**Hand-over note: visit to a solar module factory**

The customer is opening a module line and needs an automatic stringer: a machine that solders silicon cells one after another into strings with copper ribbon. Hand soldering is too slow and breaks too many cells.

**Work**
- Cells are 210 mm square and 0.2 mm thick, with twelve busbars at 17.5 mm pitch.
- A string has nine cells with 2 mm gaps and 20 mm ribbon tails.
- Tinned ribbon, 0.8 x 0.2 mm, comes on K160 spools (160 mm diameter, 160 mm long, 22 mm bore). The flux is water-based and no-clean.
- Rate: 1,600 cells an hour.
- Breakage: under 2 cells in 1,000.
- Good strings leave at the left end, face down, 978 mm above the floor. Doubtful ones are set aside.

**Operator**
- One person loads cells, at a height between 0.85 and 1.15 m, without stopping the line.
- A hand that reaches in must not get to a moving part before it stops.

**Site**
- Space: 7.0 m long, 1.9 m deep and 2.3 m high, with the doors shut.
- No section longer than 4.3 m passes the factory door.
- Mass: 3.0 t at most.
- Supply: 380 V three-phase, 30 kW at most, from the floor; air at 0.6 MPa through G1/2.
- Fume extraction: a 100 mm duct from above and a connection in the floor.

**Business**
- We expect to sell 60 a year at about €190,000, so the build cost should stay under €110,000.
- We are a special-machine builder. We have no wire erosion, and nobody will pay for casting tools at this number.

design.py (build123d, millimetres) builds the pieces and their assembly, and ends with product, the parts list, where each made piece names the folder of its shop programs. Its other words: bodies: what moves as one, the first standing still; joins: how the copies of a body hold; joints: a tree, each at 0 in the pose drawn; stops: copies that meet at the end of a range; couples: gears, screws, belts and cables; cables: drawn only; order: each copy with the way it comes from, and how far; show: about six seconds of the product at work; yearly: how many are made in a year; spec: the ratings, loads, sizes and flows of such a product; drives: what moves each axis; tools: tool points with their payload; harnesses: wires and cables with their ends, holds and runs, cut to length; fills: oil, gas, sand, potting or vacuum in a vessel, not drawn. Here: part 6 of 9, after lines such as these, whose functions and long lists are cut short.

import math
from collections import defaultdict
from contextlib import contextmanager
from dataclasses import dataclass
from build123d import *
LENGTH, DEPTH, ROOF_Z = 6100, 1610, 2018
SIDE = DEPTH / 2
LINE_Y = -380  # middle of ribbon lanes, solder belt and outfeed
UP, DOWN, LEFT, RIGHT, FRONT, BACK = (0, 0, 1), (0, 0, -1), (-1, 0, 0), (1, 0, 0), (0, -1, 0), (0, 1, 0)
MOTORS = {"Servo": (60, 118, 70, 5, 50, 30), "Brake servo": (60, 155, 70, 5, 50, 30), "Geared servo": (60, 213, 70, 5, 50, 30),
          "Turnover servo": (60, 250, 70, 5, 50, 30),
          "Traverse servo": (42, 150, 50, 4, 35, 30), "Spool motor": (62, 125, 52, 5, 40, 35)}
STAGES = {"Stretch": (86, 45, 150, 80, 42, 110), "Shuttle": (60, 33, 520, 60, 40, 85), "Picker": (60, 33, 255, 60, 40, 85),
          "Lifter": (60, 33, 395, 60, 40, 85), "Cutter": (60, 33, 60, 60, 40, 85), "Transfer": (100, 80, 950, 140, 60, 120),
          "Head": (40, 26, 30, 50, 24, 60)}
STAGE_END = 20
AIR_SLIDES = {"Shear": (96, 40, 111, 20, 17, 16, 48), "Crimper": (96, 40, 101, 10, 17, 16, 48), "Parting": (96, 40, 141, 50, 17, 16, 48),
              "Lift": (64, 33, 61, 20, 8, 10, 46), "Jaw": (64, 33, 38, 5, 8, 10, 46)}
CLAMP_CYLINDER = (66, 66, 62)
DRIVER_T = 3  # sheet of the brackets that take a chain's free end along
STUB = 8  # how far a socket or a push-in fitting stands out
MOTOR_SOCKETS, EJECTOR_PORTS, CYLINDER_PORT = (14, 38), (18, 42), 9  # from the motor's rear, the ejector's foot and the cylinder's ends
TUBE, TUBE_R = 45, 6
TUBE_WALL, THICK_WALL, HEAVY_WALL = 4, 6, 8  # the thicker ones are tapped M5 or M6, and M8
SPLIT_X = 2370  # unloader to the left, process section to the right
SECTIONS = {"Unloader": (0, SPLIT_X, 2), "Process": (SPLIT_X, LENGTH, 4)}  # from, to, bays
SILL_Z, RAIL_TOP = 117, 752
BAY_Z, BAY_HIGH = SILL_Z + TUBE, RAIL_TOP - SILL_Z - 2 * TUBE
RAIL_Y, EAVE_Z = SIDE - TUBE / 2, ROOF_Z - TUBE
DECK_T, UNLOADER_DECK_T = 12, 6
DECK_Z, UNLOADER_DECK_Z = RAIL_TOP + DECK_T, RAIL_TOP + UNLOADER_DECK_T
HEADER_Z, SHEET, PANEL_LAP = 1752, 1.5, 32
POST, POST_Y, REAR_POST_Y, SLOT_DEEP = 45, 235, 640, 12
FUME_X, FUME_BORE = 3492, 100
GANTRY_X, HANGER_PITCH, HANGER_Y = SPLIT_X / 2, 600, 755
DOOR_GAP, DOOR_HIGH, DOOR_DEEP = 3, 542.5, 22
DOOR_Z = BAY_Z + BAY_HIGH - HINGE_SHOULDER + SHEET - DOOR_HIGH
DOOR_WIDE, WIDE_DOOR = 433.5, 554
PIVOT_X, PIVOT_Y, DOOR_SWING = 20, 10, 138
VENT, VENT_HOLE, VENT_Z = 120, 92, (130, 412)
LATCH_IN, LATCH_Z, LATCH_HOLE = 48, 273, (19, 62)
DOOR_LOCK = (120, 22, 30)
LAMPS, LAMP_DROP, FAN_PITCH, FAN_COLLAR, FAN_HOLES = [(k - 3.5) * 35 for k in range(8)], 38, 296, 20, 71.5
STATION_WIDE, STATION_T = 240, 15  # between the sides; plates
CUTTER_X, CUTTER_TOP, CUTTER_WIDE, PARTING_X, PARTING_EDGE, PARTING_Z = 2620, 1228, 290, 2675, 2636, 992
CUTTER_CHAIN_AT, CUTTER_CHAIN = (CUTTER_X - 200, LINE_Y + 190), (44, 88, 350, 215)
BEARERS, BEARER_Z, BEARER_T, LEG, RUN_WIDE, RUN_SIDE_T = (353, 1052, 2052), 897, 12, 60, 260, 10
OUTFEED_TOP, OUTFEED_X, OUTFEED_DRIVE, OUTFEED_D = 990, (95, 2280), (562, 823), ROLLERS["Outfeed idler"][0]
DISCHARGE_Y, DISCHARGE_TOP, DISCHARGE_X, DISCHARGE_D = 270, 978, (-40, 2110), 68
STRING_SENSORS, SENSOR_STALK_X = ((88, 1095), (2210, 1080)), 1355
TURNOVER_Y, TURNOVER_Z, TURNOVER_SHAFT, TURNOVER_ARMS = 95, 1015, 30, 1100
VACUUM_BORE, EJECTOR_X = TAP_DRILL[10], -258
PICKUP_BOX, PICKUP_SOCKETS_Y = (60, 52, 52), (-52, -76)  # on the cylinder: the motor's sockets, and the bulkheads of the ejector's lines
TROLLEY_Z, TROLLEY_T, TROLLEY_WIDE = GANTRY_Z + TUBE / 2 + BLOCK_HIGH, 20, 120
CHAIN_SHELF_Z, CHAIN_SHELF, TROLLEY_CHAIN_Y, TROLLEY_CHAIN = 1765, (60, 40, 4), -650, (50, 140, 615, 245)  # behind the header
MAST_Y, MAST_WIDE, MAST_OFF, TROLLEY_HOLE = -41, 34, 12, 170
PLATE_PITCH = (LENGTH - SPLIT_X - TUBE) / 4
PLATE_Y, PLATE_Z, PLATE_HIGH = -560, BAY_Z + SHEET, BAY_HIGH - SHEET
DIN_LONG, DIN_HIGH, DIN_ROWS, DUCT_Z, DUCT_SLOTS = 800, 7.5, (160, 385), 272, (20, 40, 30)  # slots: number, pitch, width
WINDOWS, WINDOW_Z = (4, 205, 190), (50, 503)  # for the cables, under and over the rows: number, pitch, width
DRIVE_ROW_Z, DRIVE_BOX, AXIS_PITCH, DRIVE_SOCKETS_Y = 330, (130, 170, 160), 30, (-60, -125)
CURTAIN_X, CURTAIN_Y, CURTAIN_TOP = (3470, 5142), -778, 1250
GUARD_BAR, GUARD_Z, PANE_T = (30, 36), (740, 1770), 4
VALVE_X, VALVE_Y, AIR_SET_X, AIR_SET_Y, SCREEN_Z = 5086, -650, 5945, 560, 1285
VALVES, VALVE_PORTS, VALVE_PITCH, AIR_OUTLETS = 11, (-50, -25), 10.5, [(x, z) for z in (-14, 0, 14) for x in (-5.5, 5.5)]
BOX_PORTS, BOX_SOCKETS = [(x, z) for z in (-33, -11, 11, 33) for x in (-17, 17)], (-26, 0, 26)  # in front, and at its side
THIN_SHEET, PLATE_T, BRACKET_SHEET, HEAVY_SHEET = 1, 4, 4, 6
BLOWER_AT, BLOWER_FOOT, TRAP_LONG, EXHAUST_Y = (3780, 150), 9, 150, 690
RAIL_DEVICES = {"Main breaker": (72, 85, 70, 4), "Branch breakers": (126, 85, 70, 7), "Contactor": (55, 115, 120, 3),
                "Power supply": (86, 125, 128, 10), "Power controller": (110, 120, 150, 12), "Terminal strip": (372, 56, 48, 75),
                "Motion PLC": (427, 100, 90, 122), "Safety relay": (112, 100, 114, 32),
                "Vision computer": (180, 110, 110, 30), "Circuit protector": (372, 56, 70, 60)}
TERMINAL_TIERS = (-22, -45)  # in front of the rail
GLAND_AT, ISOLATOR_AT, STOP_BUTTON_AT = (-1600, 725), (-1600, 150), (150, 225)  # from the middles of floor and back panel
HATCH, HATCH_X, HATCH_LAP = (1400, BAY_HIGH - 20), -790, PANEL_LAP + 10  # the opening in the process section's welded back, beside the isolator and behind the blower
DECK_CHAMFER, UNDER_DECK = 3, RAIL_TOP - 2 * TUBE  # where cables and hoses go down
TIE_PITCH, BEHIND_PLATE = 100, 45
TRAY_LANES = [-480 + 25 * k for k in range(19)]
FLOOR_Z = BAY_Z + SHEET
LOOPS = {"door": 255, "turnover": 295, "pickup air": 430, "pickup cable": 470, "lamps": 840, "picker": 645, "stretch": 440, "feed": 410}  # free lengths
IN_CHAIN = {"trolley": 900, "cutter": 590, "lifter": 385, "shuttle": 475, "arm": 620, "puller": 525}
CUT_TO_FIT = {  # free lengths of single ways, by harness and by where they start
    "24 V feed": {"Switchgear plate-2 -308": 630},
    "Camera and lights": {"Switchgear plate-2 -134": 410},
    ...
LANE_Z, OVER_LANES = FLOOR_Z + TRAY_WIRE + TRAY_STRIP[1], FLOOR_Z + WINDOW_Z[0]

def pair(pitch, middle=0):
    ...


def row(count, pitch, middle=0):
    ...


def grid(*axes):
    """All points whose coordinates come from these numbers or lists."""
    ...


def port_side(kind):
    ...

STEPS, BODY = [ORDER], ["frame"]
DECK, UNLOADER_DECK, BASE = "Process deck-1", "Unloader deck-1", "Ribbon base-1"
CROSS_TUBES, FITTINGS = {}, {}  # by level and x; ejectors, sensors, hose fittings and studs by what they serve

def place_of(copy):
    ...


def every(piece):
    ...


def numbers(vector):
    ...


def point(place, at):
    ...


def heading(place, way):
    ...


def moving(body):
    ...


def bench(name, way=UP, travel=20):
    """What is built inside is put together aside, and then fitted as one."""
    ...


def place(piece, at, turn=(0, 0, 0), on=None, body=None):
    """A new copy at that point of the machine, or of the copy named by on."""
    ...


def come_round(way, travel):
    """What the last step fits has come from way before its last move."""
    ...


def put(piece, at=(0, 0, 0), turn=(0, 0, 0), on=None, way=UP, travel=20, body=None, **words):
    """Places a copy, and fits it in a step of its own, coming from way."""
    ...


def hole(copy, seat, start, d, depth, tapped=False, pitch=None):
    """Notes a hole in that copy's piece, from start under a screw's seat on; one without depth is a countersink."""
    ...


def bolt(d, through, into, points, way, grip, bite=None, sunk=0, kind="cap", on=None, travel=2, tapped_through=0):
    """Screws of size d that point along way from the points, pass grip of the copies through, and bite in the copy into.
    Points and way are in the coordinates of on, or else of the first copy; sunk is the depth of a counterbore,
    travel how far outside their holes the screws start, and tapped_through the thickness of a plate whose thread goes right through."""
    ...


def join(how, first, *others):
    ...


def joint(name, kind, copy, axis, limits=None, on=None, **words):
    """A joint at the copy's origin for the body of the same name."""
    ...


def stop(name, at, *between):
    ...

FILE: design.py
def hang_door(piece, section, bay, x, hand):
    name = f"{'left' if hand > 0 else 'right'} door {bay}"
    wide = WIDE_DOOR if section == "Unloader" else DOOR_WIDE
    pivot, words = (x + hand * (DOOR_GAP + PIVOT_X), PIVOT_Y - SIDE), {}
    with moving(name), bench(name, FRONT, 60):
        door = put(piece, (*pivot, DOOR_Z))
        if hand > 0:
            kinds = ("Teal filter fan", "Teal outlet filter") if bay in (3, 4, 5) else ("Filter fan", "Outlet filter")
            for kind, z in zip(kinds, VENT_Z):
                join("snap", put(kind, (wide / 2 - PIVOT_X, -PIVOT_Y, z), on=door, way=FRONT, travel=60), door)
        elif piece != "Plain door":
            housing = put("Latch housing", (PIVOT_X - wide + LATCH_IN, -PIVOT_Y, LATCH_Z), on=door, way=FRONT, travel=30)
            join("snap", housing, door)
            lever = place("Latch lever", (0, 0, 20), on=housing, body=f"latch {bay}")
            STEPS[-1][-1]["put"].append(lever)
            put("Latch cam", (0, DOOR_DEEP + 0.4, 0), on=lever, way=BACK, body=f"latch {bay}")
            joint(f"latch {bay}", "hinge", lever, FRONT, (0, 90), holds_by=[housing, lever])
            words = {"after": {f"latch {bay}": 90}}
    for rail, z, way in ((f"{section} front sill-1", BAY_Z, UP), (f"{section} front rail-1", BAY_Z + BAY_HIGH, DOWN)):
        pin = put("Hinge pin", (*pivot, z), (180 * (way == DOWN), 0, 0), way=way, travel=25)
        come_round(BACK, 60)
        hole(rail, place_of(pin), 0, 6, 13, tapped=True)
    joint(name, "hinge", door, DOWN if hand > 0 else UP, (0, DOOR_SWING), **words)
    stop(name, 0, door, FITTINGS[f"catch {bay}"])


def build_skin():
    doors = [("Wide vent door", "Wide latch door")] * 2 + [("Vent door", "Plain door"), ("Slate vent door", "Slate latch door")] + [("Vent door", "Latch door")] * 2
    bay = 0
    for name, (x0, x1, bays) in SECTIONS.items():
        middle, pitch = (x0 + x1) / 2, (x1 - x0 - TUBE) / bays
        for x in row(bays, pitch, middle):
            bay += 1
            wide, deep, high = DOOR_LOCK
            catch = FITTINGS[f"catch {bay}"] = put("Door catch", (x, DOOR_DEEP - SIDE, BAY_Z))
            bolt(4, catch, f"{name} front sill-1", grid(pair(wide - 20), deep / 2, high), DOWN, high, 5, sunk=high - 16)
            for piece, hand in zip(reversed(doors[bay - 1]), (-1, 1)):
                hang_door(piece, name, bay, x - hand * (pitch - TUBE) / 2, hand)
        panel = f"{name} back panel-1"
        join("snap", put("Stop button", (STOP_BUTTON_AT[0], SHEET, STOP_BUTTON_AT[1]), (0, 0, 180), on=panel, way=BACK, travel=50), panel)
    hatch = put("Service hatch", (HATCH_X, SHEET, 0), on=panel, way=BACK)
    for rail, z in zip(("sill", "rail"), pair(BAY_HIGH + TUBE)):
        bolt(4, [hatch, panel], f"Process rear {rail}-1", grid(pair(HATCH[0] - 300), SHEET, z), FRONT, 2 * SHEET, 5, kind="button")


def bond_covers():
    for (name, (x0, x1, _)), side in zip(SECTIONS.items(), (-1, 1)):
        x = x0 if side < 0 else x1
        panel = put("End panel", (x, 0, BAY_Z + BAY_HIGH / 2), (0, 0, -90 * side), way=(side, 0, 0))
        join("glue", panel, *[CROSS_TUBES[level, x - side * TUBE / 2] for level in (0, 1)])
        join("glue", put(f"{name} roof", ((x0 + x1) / 2, 0, ROOF_Z)), *every(f"{name} roof rail"))
    join("glue", put("Fume flange", (FUME_X, LINE_Y, ROOF_Z + SHEET)), "Process roof-1")


def build_guards():
    """The panes are bonded to the posts with elastic glazing tape."""
    deep = GUARD_BAR[1]
    for piece, x, side, posts in (("Exit pane", 0, -1, ("Corner post-2", "Corner post-3")), ("Screen pane", LENGTH, 1, ("Screen post-1", "Corner post-1"))):
        join("glue", put(piece, (x, 0, GUARD_Z[0]), (0, 0, -90 * side), way=(side, 0, 0), travel=90), *posts)
        for post, way in zip(posts, (FRONT, BACK)):
            bar = put("Guard curtain", (x - side * TUBE / 2, way[1] * (SIDE + deep / 2), GUARD_Z[0]), (0, 0, 90 + 90 * side), way=way)
            out = -side * way[1]
            bolt(4, bar, post, grid(0, out * deep / 2, [30, GUARD_Z[1] - GUARD_Z[0] - 30]), (0, -out, 0), deep, TUBE_WALL, sunk=15)


# ---- Wiring and hoses. Each end or hold has a way on to the next; where a way stops short, it goes on into the tray.

HARNESSES, TAKEN = [], defaultdict(int)
MOTOR_CABLE, BRAKE_CABLE, ENCODER_CABLE, SENSOR_CABLE, PATCH_CABLE, HOSE = (
    "4x0.75 screened flex cable", "6x0.75 screened flex cable", "6x0.14 screened twisted-pair flex cable", "4x0.25 cable", "Cat6 patch cable", "PU hose 6x4")
THIN_HOSE, MAIN_HOSE, SUCTION_HOSE, REED_CABLE, MAGNET_CABLE, EJECTOR_CABLE, LAMP_CABLE, HEATER_CABLE, THERMOCOUPLE = (
    "PU hose 4x2.5", "PU hose 8x5.5", "spiral hose 36x32", "4x0.14 chain cable", "2x0.14 chain cable", "5x0.25 chain cable", "9x1.5 chain cable",
    "2x0.75 silicone cable", "2x0.22 thermocouple cable")
ACROSS = {MOTOR_CABLE: 6.9, BRAKE_CABLE: 8.1, ENCODER_CABLE: 5.8, SENSOR_CABLE: 4.7, PATCH_CABLE: 5.5, HOSE: 6, "5x16 cable": 22.5, "3x4 cable": 10.4, "4x1.5 cable": 8,
          "3x1.5 cable": 7.1, "4x0.75 cable": 6.4, "2x0.5 cable": 5, "3x0.14 cable": 3.5, "6x0.25 cable": 5.4, "4x0.34 chain cable": 5.2, "6x0.34 screened chain cable": 6.6, "14x0.14 cable": 6, THIN_HOSE: 4, MAIN_HOSE: 8,
          SUCTION_HOSE: 36, REED_CABLE: 3.9, MAGNET_CABLE: 3.5, EJECTOR_CABLE: 5.1, LAMP_CABLE: 11.4, HEATER_CABLE: 5.6, THERMOCOUPLE: 4.1,
          "16 mm2": 7.3, "10 mm2": 6.1, "4 mm2": 4.2, "1.5 mm2": 3, "silicone 1.5 mm2": 3, "0.75 mm2": 2.3}
PLUG_LONG, PLUG_ELBOW = {"M12 power": 46, "M12": 40, "M8": 30, "RJ45": 22, "pluggable": 10, "Micro-Fit": 10, "ferrule": 5}, 22
DRESSED = {"dressed": True}
MAINS_COLOURS = {"L1": "brown", "L2": "black", "L3": "grey", "N": "blue", "PE": "green-yellow", "+24V": "brown", "0V": "blue"}
CORE_COLOURS = ("red", "white", "green", "black", "grey", "pink", "violet", "orange")
MAIN, BRANCHES, HEAT, MOTION, SUPPLY = "Main breaker-1", "Branch breakers-1", "Contactor-1", "Contactor-2", "Power supply-1"
MAINS_STRIP, PROTECTOR, SAFETY_STRIP, PLC, RELAY, COMPUTER = "Terminal strip-1", "Circuit protector-1", "Terminal strip-2", "Motion PLC-1", "Safety relay-1", "Vision computer-1"
MOTOR_SUPPLY = "Power supply-2"
# The protector's channels in amperes, each under the rating of the thinnest core behind it
FUSES = {"plc": 6, "logic": 6, "computer": 4, "safety": 2, "curtains": 1, "box": 2, "panel": 2, "door_fans": 2, "hood_fans": 1, "locks": 2}
FUSED = {name: f"{name}_fuse{amps}A_+24V" for name, amps in FUSES.items()}
LAMP_FUSE, ZONE_FUSE, BLOWER_FUSE = 10, 8, 2  # the links in the power controllers, ahead of 1.5 and 0.75 mm2, and in the mains strip's fuse terminals
ZONES = [f"zone{k}_fuse{ZONE_FUSE}A_L3" for k in range(1, 5)]
LAMP_NETS = [f"lamp{k + 1}_fuse{LAMP_FUSE}A_L{k // 4 + 1} lamp{k + 1}_N" for k in range(len(LAMPS))]


@dataclass(eq=False)
class Node:
    """An end or a hold. A hold lies on a face, and lift is the way in which the bundle stands off it."""
    kind: str
    name: str
    words: dict
    path: tuple = ()
    lift: tuple = (0, 0, 0)

    def onward(self):
        return [self, *(self.path[-1].onward() if self.path and isinstance(self.path[-1], Node) else [])]

    def start(self):
        return numbers(Vector(self.words["at"]) + Vector(self.words.get("out", UP)) * PLUG_ELBOW * ("exit" in self.words))

    def points(self):
        here, points = self.start(), []
        for move in (move for move in self.path if isinstance(move, tuple)):
            here = tuple(here[k] if v is None else self.path[-1].words["at"][k] if v is ... else v for k, v in enumerate(move))
            points.append(here)
        return points


def to(x=None, y=None, z=None):
    """A corner of a way. What is left out stays as it was, and ... is as at the next end or hold."""
    return x, y, z


def slack(length, **words):
    """Marks a way as free to move, with its length."""
    return {"length": length, **words}


def in_chain(name):
    return slack(IN_CHAIN[name], chain=True)


def end(name, copy, by, at, out, *path, **words):
    """At and out are in the copy's coordinates."""
    words.update({"keyed": "labelled at plug and socket"} if by[-1].isdigit() else {})
    return Node("ends", name, {"on": copy, "by": by, "at": point(place_of(copy), at), "out": heading(place_of(copy), out), **words}, path)


def tie(name, copy, at, lift, along, *path, wall=0, beside=0, **words):
    """A tie round the copy, or through two holes in a wall so thick; at, lift and along are in its coordinates."""
    frame, sideways = place_of(copy), Vector(lift).cross(Vector(along))
    for side in pair(16) if wall else ():
        hole(copy, frame * Plane(Vector(at) + sideways * side, z_dir=lift).location, 0, 6.6, wall)
    return Node("holds", name, {"tie": copy, "at": point(frame, Vector(at) + sideways * beside), "along": heading(frame, along), **words}, path, heading(frame, lift))


def tie_at(name, copy, at, lift, along, *path, **words):
    """The same in the machine's coordinates."""
    back = place_of(copy).inverse()
    return tie(name, copy, point(back, at), heading(back, lift), heading(back, along), *path, **words)


def breakout(name, at, along, *path):
    return Node("holds", name, {"at": at, "along": along}, path)


def deck_hole(x, y, d=28):
    """Bores and chamfers the deck there, and gives the corner under it."""
    deck, top = (UNLOADER_DECK, UNLOADER_DECK_Z) if x < SPLIT_X else (DECK, DECK_Z)
    hole(deck, Pos(x, y, top), 0, d, top - RAIL_TOP)
    hole(deck, Pos(x, y, top), 0, d + 2 * DECK_CHAMFER, 0)
    return x, y, UNDER_DECK


def through_deck(name, x, y):
    return breakout(name, deck_hole(x, y, 50), DOWN, to(z=560))


def down_post(name, post, side, *heights):
    """Ties on that side of a post on the deck, and a hole at its foot."""
    x, y, _ = place_of(post).position + Vector(side) * (POST / 2 + 25)
    path = to(x=x, y=y, z=DECK_Z + 20), deck_hole(x, y, 40)
    for z in sorted(heights):
        path = (tie(f"{name} post {z}", post, Vector(side) * (POST / 2) + (0, 0, z - DECK_Z), side, DOWN, *path),)
    return path[0]


def leave_plate(node):
    """Leads an end on a mounting plate into the duct, if it faces that, or else through a window."""
    (x, _, z), side, plugged = node.words["at"], node.words["out"][2], node.words["by"] != "ferrule"
    inward = "drive" not in node.words["on"] and (PLATE_Z + DUCT_Z - z) * side > 0
    count, pitch, wide = DUCT_SLOTS if inward else WINDOWS
    centre, room = min(row(count, pitch, place_of(plate_at(x)).position.X), key=lambda u: abs(u - x)), max(wide / 2 - 18, 0)
    x = min(max(x, centre - room), centre + room)
    node.path = (to(x=x, z=PLATE_Z + DUCT_Z),) if inward else (to(x=x, z=PLATE_Z + WINDOW_Z[side > 0] + 10 * side * plugged), to(y=PLATE_Y + BEHIND_PLATE))
    return node


def plate_at(x):
    return min(every("Switchgear plate") + every("Drive plate"), key=lambda plate: abs(place_of(plate).position.X - x))


def tie_behind_plate(nodes):
    """What comes through an upper window is tied to the back of the plate on its way down, one harness beside the other."""
    ties = {}
    for node in nodes:
        x, y, z = node.points()[-1]
        if y == PLATE_Y + BEHIND_PLATE and z > PLATE_Z + DUCT_Z:
            plate = plate_at(x)
            window = plate, min(row(*WINDOWS[:2]), key=lambda u: abs(place_of(plate).position.X + u - x))
            if window not in ties:
                TAKEN[window] += 1
                u = window[1] + 32 * (TAKEN[window] // 2) * (-1) ** TAKEN[window]
                ties[window] = tie(f"{plate} {u:.0f}", plate, (u, PLATE_T, DUCT_Z + 36 if "Switch" in plate else 215), BACK, DOWN, to(y=y - 25, z=PLATE_Z + 130), wall=PLATE_T)
            node.path = (*node.path, to(x=..., y=..., z=ties[window].words["at"][2] + 70), ties[window])


def terminals(copy, side, by="ferrule", count=1, d=0):
    """The next free terminals on the top or the underside of a rail device. Its sockets stand in the front tier."""
    wide, high, _, poles = RAIL_DEVICES[copy.rpartition("-")[0]]
    tier, pitch = by != "ferrule", wide / poles
    each = math.ceil(max(24, 4.5 * count) / pitch) if tier else math.ceil((d + 1) / pitch)
    first = TAKEN[copy, side, tier]
    TAKEN[copy, side, tier] += each * (1 if tier else count)
    places = {str(pole + 1): ((pole + each / 2) * pitch - wide / 2, TERMINAL_TIERS[tier], side[2] * high / 2) for pole in range(first, TAKEN[copy, side, tier], each)}
    middle = sum(map(Vector, places.values()), Vector()) / len(places)
    words = {} if tier else {"pins": {pin: point(place_of(copy), at) for pin, at in places.items()}}
    return leave_plate(end(f"{copy} {'top' if side == UP else 'bottom'} {'socket ' * tier}{first + 1}", copy, by, middle, side, row=RIGHT, **words))


def drive_socket(name, copy, by, side, x, tier):
    return leave_plate(end(f"{copy} {name}", copy, by, (x, DRIVE_SOCKETS_Y[tier], side[2] * DRIVE_BOX[2] / 2), side, row=RIGHT))


def link(kind, first, last, nets="", amps=0.1, first_pin=1):
    """A cable, a hose or like wires between two ends; an end given as (device, side) takes terminals there, and none is where the first's way ends.
    Nets stand in the order of a plug's pins, - for a free one; at the last end they may start at a later pin."""
    used = [(str(k), net) for k, net in enumerate(nets.split(), 1) if net != "-"]
    first, last = (node if isinstance(node, Node) else terminals(*node, count=len(used), d=ACROSS[kind] * kind.endswith("mm2")) for node in (first, last or first.onward()[-1]))
    pins = [node.words.get("pins") or [str(int(pin) + start - 1) for pin, _ in used] for node, start in ((first, 1), (last, first_pin))]
    cores = [[net, a, b, MAINS_COLOURS.get(net.split("_")[-1], CORE_COLOURS[(int(pin) - 1) % 8]), amps * (net != "PE")] for (pin, net), a, b in zip(used, *pins)]
    return kind, first, last, cores


def on_plate(*words):
    """A link that stays on its mounting plate, in the duct or behind the windows."""
    kind, first, last, cores = link(*words)
    TAKEN["duct"] += 1
    sideways = (0, 0, 8 * (TAKEN["duct"] % 3 - 1) if cores else -8) if len(first.path) == 1 else (0, 12 * (TAKEN["duct"] % 3), 0)
    there, back = ([*node.points()[:-1], numbers(Vector(node.points()[-1]) + sideways)] for node in (first, last))
    near = (Vector(there[-1]) - back[-1]).length < 40
    ducted = len(there) == 1 and abs(there[0][0] - back[0][0]) > 250
    laid = {"in": f"Wiring duct-{plate_at(there[0][0])[-1]}"} if ducted else DRESSED
    path, (x0, _, z0), (x1, _, z1) = (*back[::-1][near:], last), there[-1], back[-1]
    if len(there) > 1 and abs(x1 - x0) > 150:  # tied behind the plate, beside each window and halfway
        way, plate, long = math.copysign(1, x1 - x0), plate_at(x0), abs(x1 - x0)
        for x, z in [(x1 - 75 * way, z1), *[((x0 + x1) / 2, z1)] * (long > 500), *[(x0 + 75 * way, z0)] * (long > 250)]:
            z += math.copysign(50, PLATE_Z + DUCT_Z - z)
            path = (tie_at(f"{first.name} at {x:.0f}", plate, (round(x), PLATE_Y + PLATE_T, z), BACK, (way, 0, 0), DRESSED, *path, wall=PLATE_T),)
    first.path, last.path = (laid, *there[:len(there) - near], *path), ()
    return kind, first, last, cores


def patch(out, into):
    """A patch cable in a bow between two neighbours."""
    out.path, into.path = (to(z=out.words["at"][2] + 62 * out.words["out"][2]), to(x=...), into), ()
    return link(PATCH_CABLE, out, into)


def tie_in_tray(links, lane):
    """Leads the ways that stop short on to ties along one strip of the tray."""
    def section(x):
        return "Unloader" if x < SPLIT_X else "Process"

    def tray_tie(x):
        x = TIE_PITCH * round((x - SPLIT_X) / TIE_PITCH - 0.5) + SPLIT_X + TIE_PITCH // 2
        return ties.setdefault(x, Node("holds", f"tray {x}", {"tie": f"{section(x)} cable tray-1", "at": (x, y, LANE_Z), "along": RIGHT}, (), UP))

    y, rim, ties, bound = TRAY_LANES[lane], TRAY_LANES[-1] + 40, {}, defaultdict(list)
    for _, *nodes, _ in links:
        first, last = (node.onward()[-1] for node in nodes)
        if first is not last:
            bound[first].append(last.points()[-1][0])
            bound[last].append(first.points()[-1][0])
    for node, targets in bound.items():
        u, v, w = node.points()[-1]
        target = min(targets, key=lambda other: abs(other - u))
        way = math.copysign(1, target - u)
        x = u if abs(target - u) > 300 else (u + target) / 2 - 130 * way
        path = (to(x=x + 25 * way, y=y, z=LANE_Z + 35), tray_tie(round(x + 130 * way, 1)))
        if min(targets) < u < max(targets):
            tray_tie(x - 130 * way)
            path = (to(x=x, y=y, z=LANE_Z + 170), ties.setdefault(x, breakout(f"fork {x:.0f}", (x, y, LANE_Z + 90), DOWN)))
        if v > rim + 250:
            path, floor = (to(y=max(rim, y + 80), z=OVER_LANES), *[to(y=y + 90)] * (y + 140 < rim), *path), f"{section(u)} floor-1"
            for at in grid(32 * round(u / 32), [rim + 150] * (v > rim + 500) + [20 * round(v / 20) - 120], FLOOR_Z):
                path = (tie_at(f"floor {u:.0f} {at[1]}", floor, at, UP, FRONT, *path, wall=SHEET),)
            path = (*[to(z=OVER_LANES)] * (w > OVER_LANES + 60), *path)
        elif abs(v - y) > 150:
            across_lanes = *[to(z=OVER_LANES)] * (w > OVER_LANES + 60), to(x=x, y=y + math.copysign(90, v - y), z=OVER_LANES)
            path = (*([to(z=430)] if w > 450 else across_lanes), *path)
        node.path = (*node.path, *path)
    if min(ties) < SPLIT_X < max(ties):
        tray_tie(SPLIT_X - 1)
    for x, following in zip(sorted(ties), sorted(ties)[1:]):
        fork = [u for u in (x, following) if "tie" not in ties[u].words]
        ties[x].path = (to(x=fork[0], z=LANE_Z + 20) if fork else {"in": ties[following].words["tie"]}, ties[following])


def free_length(node):
    """Of a way that stands still: along its corners, which the cable rounds, and less its plugs."""
    ends_of_way = node, node.path[-1]
    points = [Vector(at) for at in dict.fromkeys([node.start(), *node.points(), node.path[-1].start()])]
    legs = [b - a for a, b in zip(points, points[1:])]
    turns = [(math.radians(a.get_angle(b)), min(a.length, b.length, 70) / 2) for a, b in zip(legs, legs[1:])]
    plugs = [4 if "exit" in n.words else next((long for by, long in PLUG_LONG.items() if n.words.get("by", "").startswith(by)), 0) for n in ends_of_way]
    return 5 * math.ceil((sum(leg.length for leg in legs) - sum(r * (2 * math.tan(min(turn, 2) / 2) - min(turn, 2)) for turn, r in turns) - sum(plugs)) / 5)


def harness(name, lane, *links, after="Operator panel-1"):
    """Lists the links as one harness, which lies in that lane of the tray, if it has one. Most are laid before doors and panels, those after nothing last."""
    def nodes():
        return list(dict.fromkeys(node for _, first, last, _ in links for node in first.onward() + last.onward()))

    if lane is not None:
        tie_behind_plate([node for node in nodes() if node.path and len(node.onward()) == 1])
        tie_in_tray(links, lane)
    words, passing, left = {"name": name, "ends": {}, "holds": {}, "runs": [], "wires": [], "cables": []}, defaultdict(list), set()
    for kind, first, last, cores in links:
        single, (a, b) = kind.endswith("mm2"), (first.onward(), last.onward())
        left |= {*a} ^ {*b}
        for node in {*a} ^ {*b} | {next(node for node in a if node in b)}:
            passing[node] += [ACROSS[kind]] * (len(cores) if single else 1)
        if single:
            words["wires"] += [[net, f"{first.name}.{p}", f"{last.name}.{q}", f"{kind} {colour}", amps] for net, p, q, colour, amps in cores]
        else:
            words["cables"].append({"kind": kind, "d": ACROSS[kind], "from": first.name, "to": last.name, **({"cores": cores} if cores else {})})
    for node in nodes():
        bundle = math.hypot(*passing[node]) * (1.2 if passing[node][1:] else 1)
        node.words["at"] = numbers(Vector(node.words["at"]) + Vector(node.lift) * round(bundle / 2 + 0.1, 1))
        words[node.kind][node.name] = node.words
    for node in (node for node in nodes() if node in left):
        length = CUT_TO_FIT.get(name, {}).get(node.name, free_length(node))
        options = dict(next((move for move in node.path if isinstance(move, dict)), slack(length)))
        options.update({"cover": "ties"} if len(passing[node]) > 3 and options.get("length") == length > 200 else {})
        heights = [at[2] for at in (node.start(), *node.points(), node.path[-1].start())]
        options.update({"cover": "spiral"} if min(heights) < RAIL_TOP <= max(heights) and SUCTION_HOSE not in (link[0] for link in links) else {})  # against the deck's edge
        words["runs"].append({"via": [node.name, options.pop("length", 0), *node.points(), node.path[-1].name], **options})
    HARNESSES.append({**words, "after": after} if after else words)


def fitting(name, copy, *path):
    return end(name, copy, "fitting", (0, 0, 2 * STUB), UP, *path)


def air_port(name, copy, d, at, out, *path):
    """A push-in fitting in the tapped mouth of a bore."""
    hole(copy, place_of(copy) * Plane(at, z_dir=out).location, 0, d, d + 1, tapped=True)
    return end(name, copy, "fitting", at, out, *path)


def ejector_port(name, ejector, side, tier, *path, by="fitting", **words):
    """Vacuum below on both sides; above, the air on one side and the socket on the other."""
    return end(name, FITTINGS[ejector], by, (0, side[1] * (10 + STUB), EJECTOR_PORTS[tier]), side, *path, **words)


def air_outlet():
    """The next free outlet of the air set's distributor."""
    number = TAKEN["air"] = TAKEN["air"] + 1
    x, z = AIR_OUTLETS[number - 1]
    _, y, under = deck_hole(AIR_SET_X, AIR_SET_Y - 95, 40)
    return end(f"air outlet {number}", "Air set-1", "fitting", (x, -50 - STUB, z), FRONT, to(y=y - z / 2), to(z=under))


def valve_drop(*path):
    """Where the next harness of the valve island and the field box passes the deck."""
    x, y, _ = deck_hole(VALVE_X + 135, VALVE_Y + sum(VALVE_PORTS) / 2, 70)
    u, v = grid(row(3, 16), row(3, 16))[TAKEN["drop"]]
    TAKEN["drop"] += 1
    return breakout("valve drop", (x + u, y + v, RAIL_TOP), DOWN, *(path or [to(z=560)]))


def valve_ports(drop):
    """Both outlets of the island's next free valve."""
    number = TAKEN["valve"] = TAKEN["valve"] + 1
    return [end(f"valve {number} port {port}", "Valve island-1", "fitting", (31 + STUB, y, row(VALVES, VALVE_PITCH)[number - 1]), RIGHT, to(x=...), drop)
            for port, y in zip((2, 4), VALVE_PORTS)]


def box_port(*path):
    """The field box's next free port."""
    number = TAKEN["port"] = TAKEN["port"] + 1
    x, z = BOX_PORTS[number - 1]
    return end(f"box port {number}", "Field box-1", "M8 4", (x, -36 - STUB, z), FRONT, to(y=VALVE_Y - 98), *path)


def servo_cables(name, power, encoder, amps, kind=None):
    """Motor and encoder cable from the next free axis of the drives."""
    number, axis = divmod(TAKEN["axis"], 4)
    TAKEN["axis"] += 1
    copy, x, braked = f"Servo drive-{number + 1}", row(4, AXIS_PITCH)[axis], power.words["by"].endswith("6")
    motor, feedback = (" ".join(net if net == "PE" else f"{name}_{net}" for net in nets.split()) for nets in ("U V W PE" + " B+ B-" * braked, "5V GND D+ D- BAT+ BAT-"))
    return [link(kind or (BRAKE_CABLE if braked else MOTOR_CABLE), drive_socket(f"motor {axis + 1}", copy, f"pluggable 3.81 {4 + 2 * braked}", DOWN, x, 0), power, motor, amps),
            link(ENCODER_CABLE, drive_socket(f"encoder {axis + 1}", copy, "Micro-Fit 2x3", DOWN, x + 8, 1), encoder, feedback)]


def motor_sockets(case, way, *path, braked=False):
    """Its power and encoder plugs, angled toward way."""
    size, long, *_ = MOTORS[case.rpartition(" ")[0]]
    return [end(f"{case} {name}", case, by, (-size / 2 - 4 - STUB, 0, z - long), LEFT, *path, exit=way, after=case)
            for name, by, z in zip(("power", "encoder"), (f"M12 power {4 + 2 * braked}", "M12 8"), MOTOR_SOCKETS[::-1])]


def stage_sockets(kind, way, *path, copy=1):
    _, _, stroke, carriage, motor, long = STAGES[kind]
    return [end(f"{kind} stage {name}", f"{kind} stage-{copy}", by, ((stroke + carriage) / 2 + STAGE_END + long + STUB, y, motor / 2 + 1), RIGHT, *path,
                after=f"{kind} stage-{copy}", **({"exit": way} if way else {}))
            for name, by, y in zip(("power", "encoder"), ("M12 power 4", "M12 8"), pair(20))]


def slide_lines(name, case, drop, inputs, *path):
    """Two hoses from the valve island to a cylinder, and the cable of its reed switches to the inputs, or else to the field box."""
    kind = case.split()[0]
    (wide, _, long, *_), side = AIR_SLIDES.get(kind, CLAMP_CYLINDER), port_side(kind)
    ports = [end(f"{name} {port}", case, "fitting", (0, side[1] * (wide / 2 + STUB), z), side, *path, after=case)
             for port, z in (("in", CYLINDER_PORT), ("out", long - CYLINDER_PORT))]
    reeds = end(f"{name} reed switches", case, "lead", (8, side[1] * wide / 2, long / 2), side, *path)
    return [*(link(THIN_HOSE if side == FRONT else HOSE, *both) for both in zip(valve_ports(drop), ports)),
            link(REED_CABLE, inputs or box_port(to(x=...), to(y=..., z=900), drop), reeds, f"+24V {name}_in 0V {name}_out")]


def ejector_lines(name, air, socket):
    return [link(HOSE, air_outlet(), air), link(EJECTOR_CABLE, (PLC, UP), socket, f"+24V {name}_suck 0V {name}_vacuum {name}_blow")]


def wire_mains():
    def isolator(name, side, poles, *path):
        pins = {str(k + 1): point(place_of("Isolator-1"), (row(5, 14)[k], -75, 36 * side[2])) for k in poles}
        return end(name, "Isolator-1", "ferrule", (sum(row(5, 14)[k] for k in poles) / len(poles), -75, 36 * side[2]), side, *path, pins=pins)

    def earth(bar, way, *path):
        return end(f"frame earth {bar} way {way}", every("Earth bar")[bar], "ferrule", (row(5, 15)[way - 1], -6, 12), FRONT, *path)

    gland = Node("holds", "gland", {"by": "Supply gland-1", "at": point(place_of("Supply gland-1"), (0, 0, 10)), "along": UP}, (isolator("isolator line", DOWN, range(5)),))
    works = Node("ends", "works supply", {"by": "open", "at": point(place_of("Supply gland-1"), (0, 0, 44)), "out": UP}, (gland,))
    harness("Supply", None, link("5x16 cable", works, gland.path[-1], "works_L1 works_L2 works_L3 works_N PE", 32), after=None)
    over, floor = (to(z=RAIL_TOP - 55), to(y=SIDE - 170)), to(z=FLOOR_Z + 45)
    harness("Feed", 2, link("16 mm2", isolator("isolator load", UP, range(4), *over, to(x=SPLIT_X + 400, z=400)), (MAIN, UP), "feed_L1 feed_L2 feed_L3 feed_N", 32), after=None)
    harness("Main earth", None, link("16 mm2", isolator("isolator earth", UP, [4], over[0], to(y=SIDE - 130), floor, to(x=..., z=FLOOR_Z + 20), earth(1, 3)), None, "PE"), after=None)
    harness("Panel earth", 3, link("16 mm2", earth(1, 5, to(y=SIDE - 90)), (MAINS_STRIP, DOWN), "PE"))
    harness("Unloader earth", None, link("10 mm2", earth(1, 1, to(y=SIDE - 105), to(x=SPLIT_X + 340), to(x=SPLIT_X + 300, y=SIDE - 160, z=FLOOR_Z + 22), to(x=..., z=...), earth(2, 3)), None, "PE"))
    harness("Switchgear", None,
            on_plate("16 mm2", (MAIN, DOWN), (BRANCHES, DOWN), "L1 L2 L3", 32),
            on_plate("4 mm2", (SUPPLY, DOWN), (MAINS_STRIP, UP), "+24V 0V", 17),
            on_plate("10 mm2", (BRANCHES, UP), (HEAT, UP), "C40_L1 C40_L2 C40_L3", 26),
            on_plate("1.5 mm2", (BRANCHES, UP), (MOTION, UP), "C10_L1 C10_L2 C10_L3", 7.1),
            on_plate("1.5 mm2", (BRANCHES, UP), (SUPPLY, UP), "C6_L3", 2.5),
            on_plate("1.5 mm2", (MAINS_STRIP, DOWN), (SUPPLY, UP), "N PE", 2.5),
            *[on_plate("10 mm2", (HEAT, DOWN), (copy, UP), f"heat_L{k}", 26) for k, copy in enumerate(every("Power controller"), 1)],
            *[on_plate("10 mm2", (MAINS_STRIP, UP), (copy, UP), "N PE", 26) for copy in every("Power controller")],
            on_plate("1.5 mm2", ("Power controller-3", DOWN), (MAINS_STRIP, DOWN), " ".join(ZONES), 7.3),
            on_plate("1.5 mm2", (MOTION, DOWN), (MAINS_STRIP, UP), "motion_L1 motion_L2 motion_L3", 7.1),
            on_plate("16 mm2", (MAIN, DOWN), (MAINS_STRIP, UP), "N", 20),
            on_plate("1.5 mm2", (MAINS_STRIP, UP), (MOTOR_SUPPLY, DOWN), "motion_L2 N PE", 2.5), after=MOTOR_SUPPLY)
    blower = end("blower", "Suction blower-1", "lead", (0, 50, 192.5), UP, to(z=480), to(x=BLOWER_AT[0] - 180), to(y=0, z=380))
    harness("Drive mains", 4, link("4x1.5 cable", (MAINS_STRIP, DOWN), blower, " ".join(f"blower_fuse{BLOWER_FUSE}A_L{k}" for k in (1, 2, 3)) + " PE", 1.1),
            *[link("3x1.5 cable", (MAINS_STRIP, DOWN), drive_socket("mains", copy, "pluggable 5.08 3", UP, -45, 0), f"motion_L{k % 3 + 1} N PE", 3)
              for k, copy in enumerate(every("Servo drive"))])


def wire_controls():
    drives, controllers = every("Servo drive"), every("Power controller")
    harness("24 V feed", 5, link("3x4 cable", (MAINS_STRIP, DOWN), (PROTECTOR, DOWN), "+24V 0V PE", 17),
            link("3x4 cable", (MOTOR_SUPPLY, UP), (PLC, UP), "motors_+24V 0V PE", 17))
    harness("Controls", None,
            on_plate("0.75 mm2", (PROTECTOR, UP), (PLC, DOWN), FUSED["plc"] + " 0V PE", 4.2),
            on_plate("0.75 mm2", (PROTECTOR, UP), (RELAY, DOWN), FUSED["safety"] + " 0V STO1 STO2", 1.4),
            on_plate("0.75 mm2", (PROTECTOR, UP), (COMPUTER, DOWN), FUSED["computer"] + " 0V PE", 2),
            on_plate("0.75 mm2", (PROTECTOR, UP), (SAFETY_STRIP, UP), FUSED["locks"], 1.2),
            on_plate("0.75 mm2", (RELAY, DOWN), (SAFETY_STRIP, UP), "door_A0 door_B0 door_A6 door_B6 stop_A0 stop_B0 stop_A3 stop_B3 coil1 coil2 0V mirror0 mirror2 dump", 0.3),
            on_plate("0.75 mm2", (RELAY, DOWN), (SAFETY_STRIP, UP), FUSED["safety"] + " OSSD1 OSSD2 OSSD3 OSSD4 OSSD5 OSSD6 reset_out reset_in", 0.5),
            on_plate("0.75 mm2", (RELAY, DOWN), (PLC, DOWN), "guards_shut"))
    into = terminals(COMPUTER, UP, "RJ45")
    harness("Vision link", None, patch(terminals(PLC, UP, "RJ45"), into))
    harness("Safety outputs", 6,
            *[link("4x0.75 cable", (SAFETY_STRIP, DOWN), (copy, UP, "pluggable 5.08 4"), f"{coil} 0V mirror{k - 1} mirror{k}", 0.3)
              for k, (copy, coil) in enumerate(((HEAT, "coil1_cool"), (MOTION, "coil2")), 1)],
            *[link("4x0.75 cable", (PROTECTOR, DOWN), drive_socket("logic", copy, "pluggable 3.81 4", UP, 45, 0), FUSED["logic"] + " 0V STO1 STO2", 1) for copy in drives])
    bus = [[drive_socket(f"EtherCAT {name}", copy, "RJ45", UP, x, 1) for name, x in (("in", 20), ("out", -20))] for copy in drives[::-1]]
    bus += [[terminals(copy, DOWN, "RJ45") for _ in range(2)][::-1] for copy in controllers[::-1]]
    for k, (out, (into, _)) in enumerate(zip([terminals(PLC, UP, "RJ45"), *[out for _, out in bus]], bus)):
        harness(f"EtherCAT {k + 1}", *((None, patch(out, into)) if k % len(drives) else (7, link(PATCH_CABLE, out, into))), after=None)
    drop = valve_drop()
    power, into = (end(f"box {name}", "Field box-1", "M12 4", (31 + STUB, -18, z), RIGHT, to(x=...), to(y=..., z=900), drop) for name, z in zip(("power", "EtherCAT"), BOX_SOCKETS))
    air = end("island air", "Valve island-1", "fitting", (31 + STUB, -10, -40), RIGHT, to(x=...), drop)
    harness("Valve island and field box", 15, link(PATCH_CABLE, bus[-1][1], into), link("4x0.75 cable", (PROTECTOR, DOWN), power, "{box} {box} 0V 0V".format(**FUSED), 1), link(MAIN_HOSE, air_outlet(), air))
    for name, copy, by, at, off in (("valves", "Valve island-1", "M12 4", (-31 - STUB, -35, 40), 105), ("gauge", "Vacuum gauge-1", "lead", (-20, -15, 15), 50)):
        unit = end(name, copy, by, at, LEFT)
        harness(f"Link to {name}", None, link(SENSOR_CABLE, box_port(to(x=VALVE_X - off), to(y=..., z=unit.start()[2] + 40), to(z=...), unit), unit, f"+24V - 0V {name}_link", 0.4))

def wire_doors():
    def inward(x):
        """Along the floor, and through the nearest window where a mounting plate stands in the way."""
        count, pitch, wide = WINDOWS
        centre = min((u for bay in range(3) for u in row(count, pitch, SPLIT_X + TUBE / 2 + (bay + 0.5) * PLATE_PITCH)), key=lambda u: abs(u - x))
        x = min(max(x, centre - wide / 2 + 20), centre + wide / 2 - 20) if abs(centre - x) < wide * 0.8 else x
        return to(y=PLATE_Y - 130), to(x=x, y=PLATE_Y - 30, z=OVER_LANES - 10), to(y=PLATE_Y + BEHIND_PLATE)

    fans, switches = [], []
    doors = sorted(every("Wide vent door") + every("Vent door") + every("Slate vent door"), key=lambda copy: place_of(copy).position.X)
    for bay, (door, fan) in enumerate(zip(doors, sorted(every("Filter fan") + every("Teal filter fan"), key=lambda copy: place_of(copy).position.X)), 1):
        x = place_of(door).position.X + 30
        floor = f"{'Unloader' if x < SPLIT_X else 'Process'} floor-1"
        fixed = tie(f"floor {bay}", floor, (x - place_of(floor).position.X, 85 - SIDE, SHEET), UP, BACK, *inward(x), wall=SHEET)
        mount = tie(f"door {bay}", door, (SHEET - PIVOT_X, DOOR_DEEP - PIVOT_Y - 3, 200), RIGHT, DOWN, slack(LOOPS["door"]), fixed, wall=SHEET)
        lead = end(f"fan {bay}", fan, "lead", (0.1 - VENT_HOLE / 2, 10, 38), LEFT, DRESSED, to(x=x + 70), to(x=x, z=BAY_Z + 250), to(x=..., y=...), mount)
        fans.append(link("2x0.5 cable", (PROTECTOR, DOWN), lead, FUSED["door_fans"] + " 0V", 0.2))
        catch = FITTINGS[f"catch {bay}"]
        x = place_of(catch).position.X
        lead = end(f"door switch {bay}", catch, "lead", (0, DOOR_LOCK[1], 8), BACK, tie_at(f"door switch floor {bay}", floor, (x, 98 - SIDE, FLOOR_Z), UP, BACK, *inward(x), wall=SHEET, after=floor))
        switches.append(link("6x0.25 cable", (SAFETY_STRIP, DOWN), lead, f"door_A{bay - 1} door_A{bay} door_B{bay - 1} door_B{bay} {FUSED['locks']} 0V", 0.2))
    for k, button in enumerate(every("Stop button"), 1):
        contacts = end(f"stop button {k}", button, "spring", (0, 45, 0), BACK, to(y=SIDE - 110), row=RIGHT, pitch=6)
        switches.append(link(SENSOR_CABLE, (SAFETY_STRIP, DOWN), contacts, f"stop_A{k - 1} stop_A{k} stop_B{k - 1} stop_B{k}"))
    left, rear, drop = CURTAIN_X[0], to(y=CURTAIN_Y + 95), valve_drop().start()
    sender = end("curtain sender", "Light curtain-1", "M12 4", (0, 20, 200), BACK, rear, to(y=CURTAIN_Y + 100, z=DECK_Z + 40), deck_hole(left, CURTAIN_Y + 100), to(y=PLATE_Y + BEHIND_PLATE))
    receiver = end("curtain receiver", "Light curtain-2", "M12 4", (-12, -20, 200), FRONT, rear, to(x=drop[0], y=drop[1], z=900), to(z=560))
    dump = end("dump valve", "Air set-1", "M8 3", (40, -37, -40), FRONT, to(y=AIR_SET_Y - 95), deck_hole(AIR_SET_X + 40, AIR_SET_Y - 95, 20))
    x, y = LENGTH - TUBE - 40, TUBE + 40 - SIDE
    post = tie("screen post", "Screen post-1", (-4, TUBE / 2, 950 - SILL_Z), BACK, DOWN, to(z=DECK_Z + 110), to(x=x, y=y, z=DECK_Z + 30), deck_hole(x, y, 50),
               to(x=x - 80, z=520), wall=THICK_WALL)
    panel = end("operator panel", "Operator panel-1", "lead", (31, 0, -30), DOWN, to(z=SCREEN_Z - 120), to(y=y), to(x=..., y=..., z=1060), post)
    bars = []
    for copy in every("Guard curtain"):  # each lead goes in beside its post, and down through the deck
        x, y, _ = place_of(copy).position
        side, way = math.copysign(1, LENGTH / 2 - x), math.copysign(1, y)
        deck, top = (UNLOADER_DECK, UNLOADER_DECK_Z) if side > 0 else (DECK, DECK_Z)
        inside = deck_hole(x + 120 * side, way * (SIDE - 135), 20)
        held = tie_at(f"{copy.lower()} deck", deck, (inside[0], way * (SIDE - 70), top), UP, (0, -way, 0), to(y=inside[1], z=top + 15), inside, to(x=x + 200 * side, z=520),
                      wall=top - RAIL_TOP)
        bars.append(end(copy.lower(), copy, "M8 4", (GUARD_BAR[0] / 2, 0, DECK_Z + 6 - GUARD_Z[0]), RIGHT, DRESSED, to(x=...), to(y=way * (SIDE - 20)), held))
    curtains = [line for k, (first, second) in enumerate([(sender, receiver), bars[::2], bars[1::2]])
                for line in (link(SENSOR_CABLE, (PROTECTOR, DOWN), first, FUSED["curtains"] + " - 0V", 0.2),
                             link(SENSOR_CABLE, (SAFETY_STRIP, DOWN), second, FUSED["safety"] + f" OSSD{2 * k + 1} 0V OSSD{2 * k + 2}", 0.2))]
    harness("Door fans", 8, *fans, after=None)
    harness("Guard curtains", 12, *curtains[2:], after=None)
    harness("Guards, stop buttons and panel", 9, *switches, link(SENSOR_CABLE, (SAFETY_STRIP, DOWN), panel, "stop_A2 stop_A3 stop_B2 stop_B3"),
            link("2x0.5 cable", (PROTECTOR, DOWN), panel, "- - - - {panel} 0V".format(**FUSED), 0.6), link(PATCH_CABLE, (COMPUTER, UP, "RJ45"), panel),
            link("2x0.5 cable", (SAFETY_STRIP, DOWN), panel, "reset_out reset_in", first_pin=7), *curtains[:2],
            link("2x0.5 cable", (SAFETY_STRIP, DOWN), dump, "dump - 0V"), after=None)


def wire_unloader():
    def through_bearer(number, y):
        """Through a cross bearer and the deck, in line with the bearer's legs."""
        hole(f"Cross bearer-{number}", Pos(BEARERS[number - 1], y, BEARER_Z), 0, 28, BEARER_T)
        return to(x=BEARERS[number - 1], y=y), deck_hole(BEARERS[number - 1], y)

    outfeed = motor_sockets("Geared servo case-2", DOWN, through_deck("outfeed motor", OUTFEED_DRIVE[0] - 64, 27))
    turnover = motor_sockets("Turnover servo case-1", FRONT, to(y=0), to(x=..., z=DECK_Z + 60), through_deck("turnover motor", 90, 0), braked=True)
    harness("Outfeed and turnover motors", 2, *servo_cables("turnover", *turnover, 2.8), *servo_cables("outfeed", *outfeed, 2.8))
    behind, low = LINE_Y + RUN_WIDE / 2 + 60, to(z=BEARER_Z + 35)
    sensors = [end(f"string sensor {k}", f"String sensor-{k}", "M8 4", (0, 17, -32 - STUB), DOWN, low, *through_bearer(2 * k - 1, behind)) for k in (1, 2)]
    sensors += [end("edge sensor", "Stalk sensor-1", "M8 4", (0, 10, 40), BACK, to(y=LINE_Y - 50), deck_hole(SENSOR_STALK_X, LINE_Y - 50, 20)),
                end("exit sensor", "Exit sensor-1", "M8 4", (0, 22 + STUB, 28), BACK, to(y=130 - SIDE), deck_hole(TUBE + 28, 130 - SIDE, 20))]
    drum = end("discharge drum", "Discharge conveyor-1", "M12 4", (BEARERS[0] - DISCHARGE_X[0], RUN_WIDE / 2 + RUN_SIDE_T + STUB, 0), BACK,
               to(y=DISCHARGE_Y + 225), deck_hole(BEARERS[0], DISCHARGE_Y + 225))
    ejector = ejector_port("turnover ejector", "turnover ejector", FRONT, 1, to(y=behind + 120), to(y=behind + 50, z=BEARER_Z + 35), *through_bearer(3, behind + 50), by="M12 5", exit=FRONT)
    harness("Unloader sensors", 10, *[link(SENSOR_CABLE, (PLC, UP), sensor, f"+24V - 0V {sensor.name.replace(' ', '_')}") for sensor in sensors],
            link("4x0.75 cable", (PLC, UP), drum, "discharge_+24V discharge_run 0V discharge_fault", 2),
            link(EJECTOR_CABLE, (PLC, UP), ejector, "+24V turnover_suck 0V turnover_vacuum turnover_blow"))
    air = ejector_port("turnover ejector air", "turnover ejector", BACK, 1, to(x=BEARERS[2] - 50), to(y=behind + 50, z=BEARER_Z + 35), to(x=BEARERS[2] - 7), to(z=UNDER_DECK))
    harness("Turnover air", 18, link(HOSE, air_outlet(), air))
    bar = fitting("turnover bar", FITTINGS["turnover bar"])
    shaft = tie("turnover shaft", "Turnover shaft-1", (-TURNOVER_ARMS / 2 - 80, 0, -TURNOVER_SHAFT / 2), DOWN, RIGHT, to(x=...), to(y=0, z=...), bar)
    harness("Turnover vacuum", None, link(HOSE, ejector_port("turnover ejector vacuum", "turnover ejector", BACK, 0, slack(LOOPS["turnover"]), shaft), bar))


def wire_pickup():
    def down_the_post(name, side):
        """Along the rear roof rail, down the joint post and through the deck. The two harnesses lie side by side."""
        x, y = SPLIT_X - TUBE / 2 + 6.5 * side, SIDE - TUBE - 70 - 25 * side
        path = (to(z=UNLOADER_DECK_Z + 110), to(x=SPLIT_X - 75, y=y, z=UNLOADER_DECK_Z + 30), deck_hole(SPLIT_X - 75, y), to(x=SPLIT_X - 90 + 15 * side, z=560))
        for z in (950, 1400, 1800):
            path = (tie(f"{name} post {z}", "Joint post-4", (0, -TUBE / 2, z - SILL_Z), FRONT, DOWN, *path, wall=TUBE_WALL, beside=6.5 * side),)
        path = (to(x=x, y=..., z=EAVE_Z - 55), *path)
        for u in (160, 660):
            path = (tie(f"{name} rail {u}", "Unloader roof rail-2", (u + 20 * side, TUBE / 2, 4 * side), BACK, LEFT, *path, wall=TUBE_WALL),)
        return path[0]

    hanger_x, behind = GANTRY_X + HANGER_PITCH / 2, HANGER_Y + TUBE / 2 + 8
    hanger = tie("hanger", "Gantry hanger-4", (0, TUBE / 2, 170), BACK, UP, to(z=EAVE_Z - 130), to(x=hanger_x + 50, z=EAVE_Z - 70), to(x=hanger_x + 90, y=HANGER_Y - 15, z=EAVE_Z - 20), down_the_post("traverse", 1))
    rung = tie("rung", "Gantry rung-2", (400, TUBE / 2, 0), BACK, RIGHT, to(x=hanger_x), hanger)
    motor = motor_sockets("Traverse servo case-1", BACK, to(y=behind), to(x=GANTRY_X, y=..., z=...), rung)
    harness("Traverse motor", 3, *servo_cables("traverse", *motor, 1.1))
    wide, _, high = PICKUP_BOX

    def socket(name, side, by, tier, z, *path):
        return end(name, "Pickup cylinder-1", by, (side[0] * (wide / 2 + STUB), PICKUP_SOCKETS_Y[tier], high / 2 + z), side, *path)

    chain_x, top = place_of("Trolley chain-1").position.X, CHAIN_SHELF_Z + CHAIN_SHELF[2] + TROLLEY_CHAIN[1]
    fixed = tie("chain shelf", "Chain shelf-1", (chain_x - hanger_x - TUBE / 2, TROLLEY_CHAIN_Y + TROLLEY_CHAIN[2] + 15, CHAIN_SHELF[2]), UP, FRONT,
                to(y=HANGER_Y - 120), to(x=chain_x + 40, y=HANGER_Y - 30, z=EAVE_Z), down_the_post("pickup", -1), wall=CHAIN_SHELF[2])
    arm = tie("mast arm", "Chain mast-1", (chain_x - hanger_x, 0, top - TROLLEY_Z - TROLLEY_T), DOWN, FRONT, in_chain("trolley"), fixed, wall=BRACKET_SHEET)
    y = LINE_Y + MAST_Y
    mast = (to(y=y + 20, z=top + 30), to(x=..., y=y + 90, z=top + 25), to(y=y + 45, z=...), arm)
    for z in (320, 110):
        mast = (tie(f"mast {z}", "Chain mast-1", (MAST_OFF - BRACKET_SHEET, 0, z), LEFT, UP, *mast),)
    slot, face = GANTRY_X + TROLLEY_HOLE, TROLLEY_Z + TROLLEY_T
    trolley = tie_at("trolley", "Trolley-1", (slot + 60, y, face), UP, RIGHT, to(x=slot + 105, z=face + 20), to(x=hanger_x, z=face + 60), *mast, wall=TROLLEY_T)
    up = (to(x=slot - 40, y=y, z=TROLLEY_Z - 15), to(x=slot + 22, z=face + 7), trolley)
    lift = socket("pickup power", RIGHT, "M12 power 6", 0, -11, *up), socket("pickup encoder", RIGHT, "M12 8", 0, 11, *up)
    harness("Pickup", 17, *servo_cables("pickup", *lift, 1.6, "6x0.34 screened chain cable"),
            *ejector_lines("pickup", socket("pickup air", RIGHT, "fitting", 1, -11, *up), socket("pickup signals", RIGHT, "M12 5", 1, 11, *up)))
    x = GANTRY_X + EJECTOR_X
    for name, kind, side, z, by, nets in (("air", HOSE, BACK, -11, "fitting", ""), ("cable", EJECTOR_CABLE, FRONT, 11, "M12 5", "+24V pickup_suck 0V pickup_vacuum pickup_blow")):
        port = ejector_port(f"ejector {name}", "pickup ejector", side, 1, by=by)
        bar = tie("pickup bar", "Pickup bar-1", (EJECTOR_X + 130 + 10 * side[1], 13 * side[1], POST / 2), UP, LEFT, to(x=x + 60, y=LINE_Y + 60 * side[1]), to(x=x, y=LINE_Y + 110 * side[1], z=...), port)
        harness(f"Pickup ejector {name}", None, link(kind, socket(f"bulkhead {name}", LEFT, by, 1, z, slack(LOOPS[f"pickup {name}"]), bar), port, nets))
    for name, side in (("front", FRONT), ("rear", BACK)):
        rail = fitting(f"{name} rail", FITTINGS[f"{name} rail"])
        harness(f"Pickup vacuum {name}", None, link(HOSE, ejector_port("ejector vacuum", "pickup ejector", side, 0, to(y=...), rail), rail))


def wire_cutter():
    motor = stage_sockets("Cutter", None, to(x=...), through_deck("cutter motor", SPLIT_X - 90, LINE_Y))
    harness("Cutter motor", 1, *servo_cables("cutter", *motor, 1.1))
    (bend, y), (_, _, long, _) = CUTTER_CHAIN_AT, CUTTER_CHAIN
    x = bend + long + 15
    fixed = tie("deck", DECK, (x - place_of(DECK).position.X, y, DECK_T), UP, LEFT, to(x=x + 50), deck_hole(x + 50, y, 50), wall=DECK_T, after=DECK)
    driver = tie("chain driver", "Chain driver-2", (0, 30, 0), DOWN, LEFT, in_chain("cutter"), fixed, wall=DRIVER_T)
    face = LINE_Y + CUTTER_WIDE / 2 + STATION_T
    riser = tie_at("cutter upright", "Cutter upright-2", (CUTTER_X + 20, face, PARTING_Z + 55), BACK, DOWN, to(z=PARTING_Z + 20), to(x=PARTING_X + 5, y=y, z=PARTING_Z - 70), to(z=...), driver)
    upper = tie_at("cutter upright top", "Cutter upright-2", (CUTTER_X + 20, face, PARTING_Z + 110), BACK, DOWN, riser)
    harness("Cutter air", 16, *slide_lines("parting", "Parting cylinder-1", valve_drop(), (PLC, UP), to(y=face + 10), to(x=..., z=PARTING_Z + 150), upper))
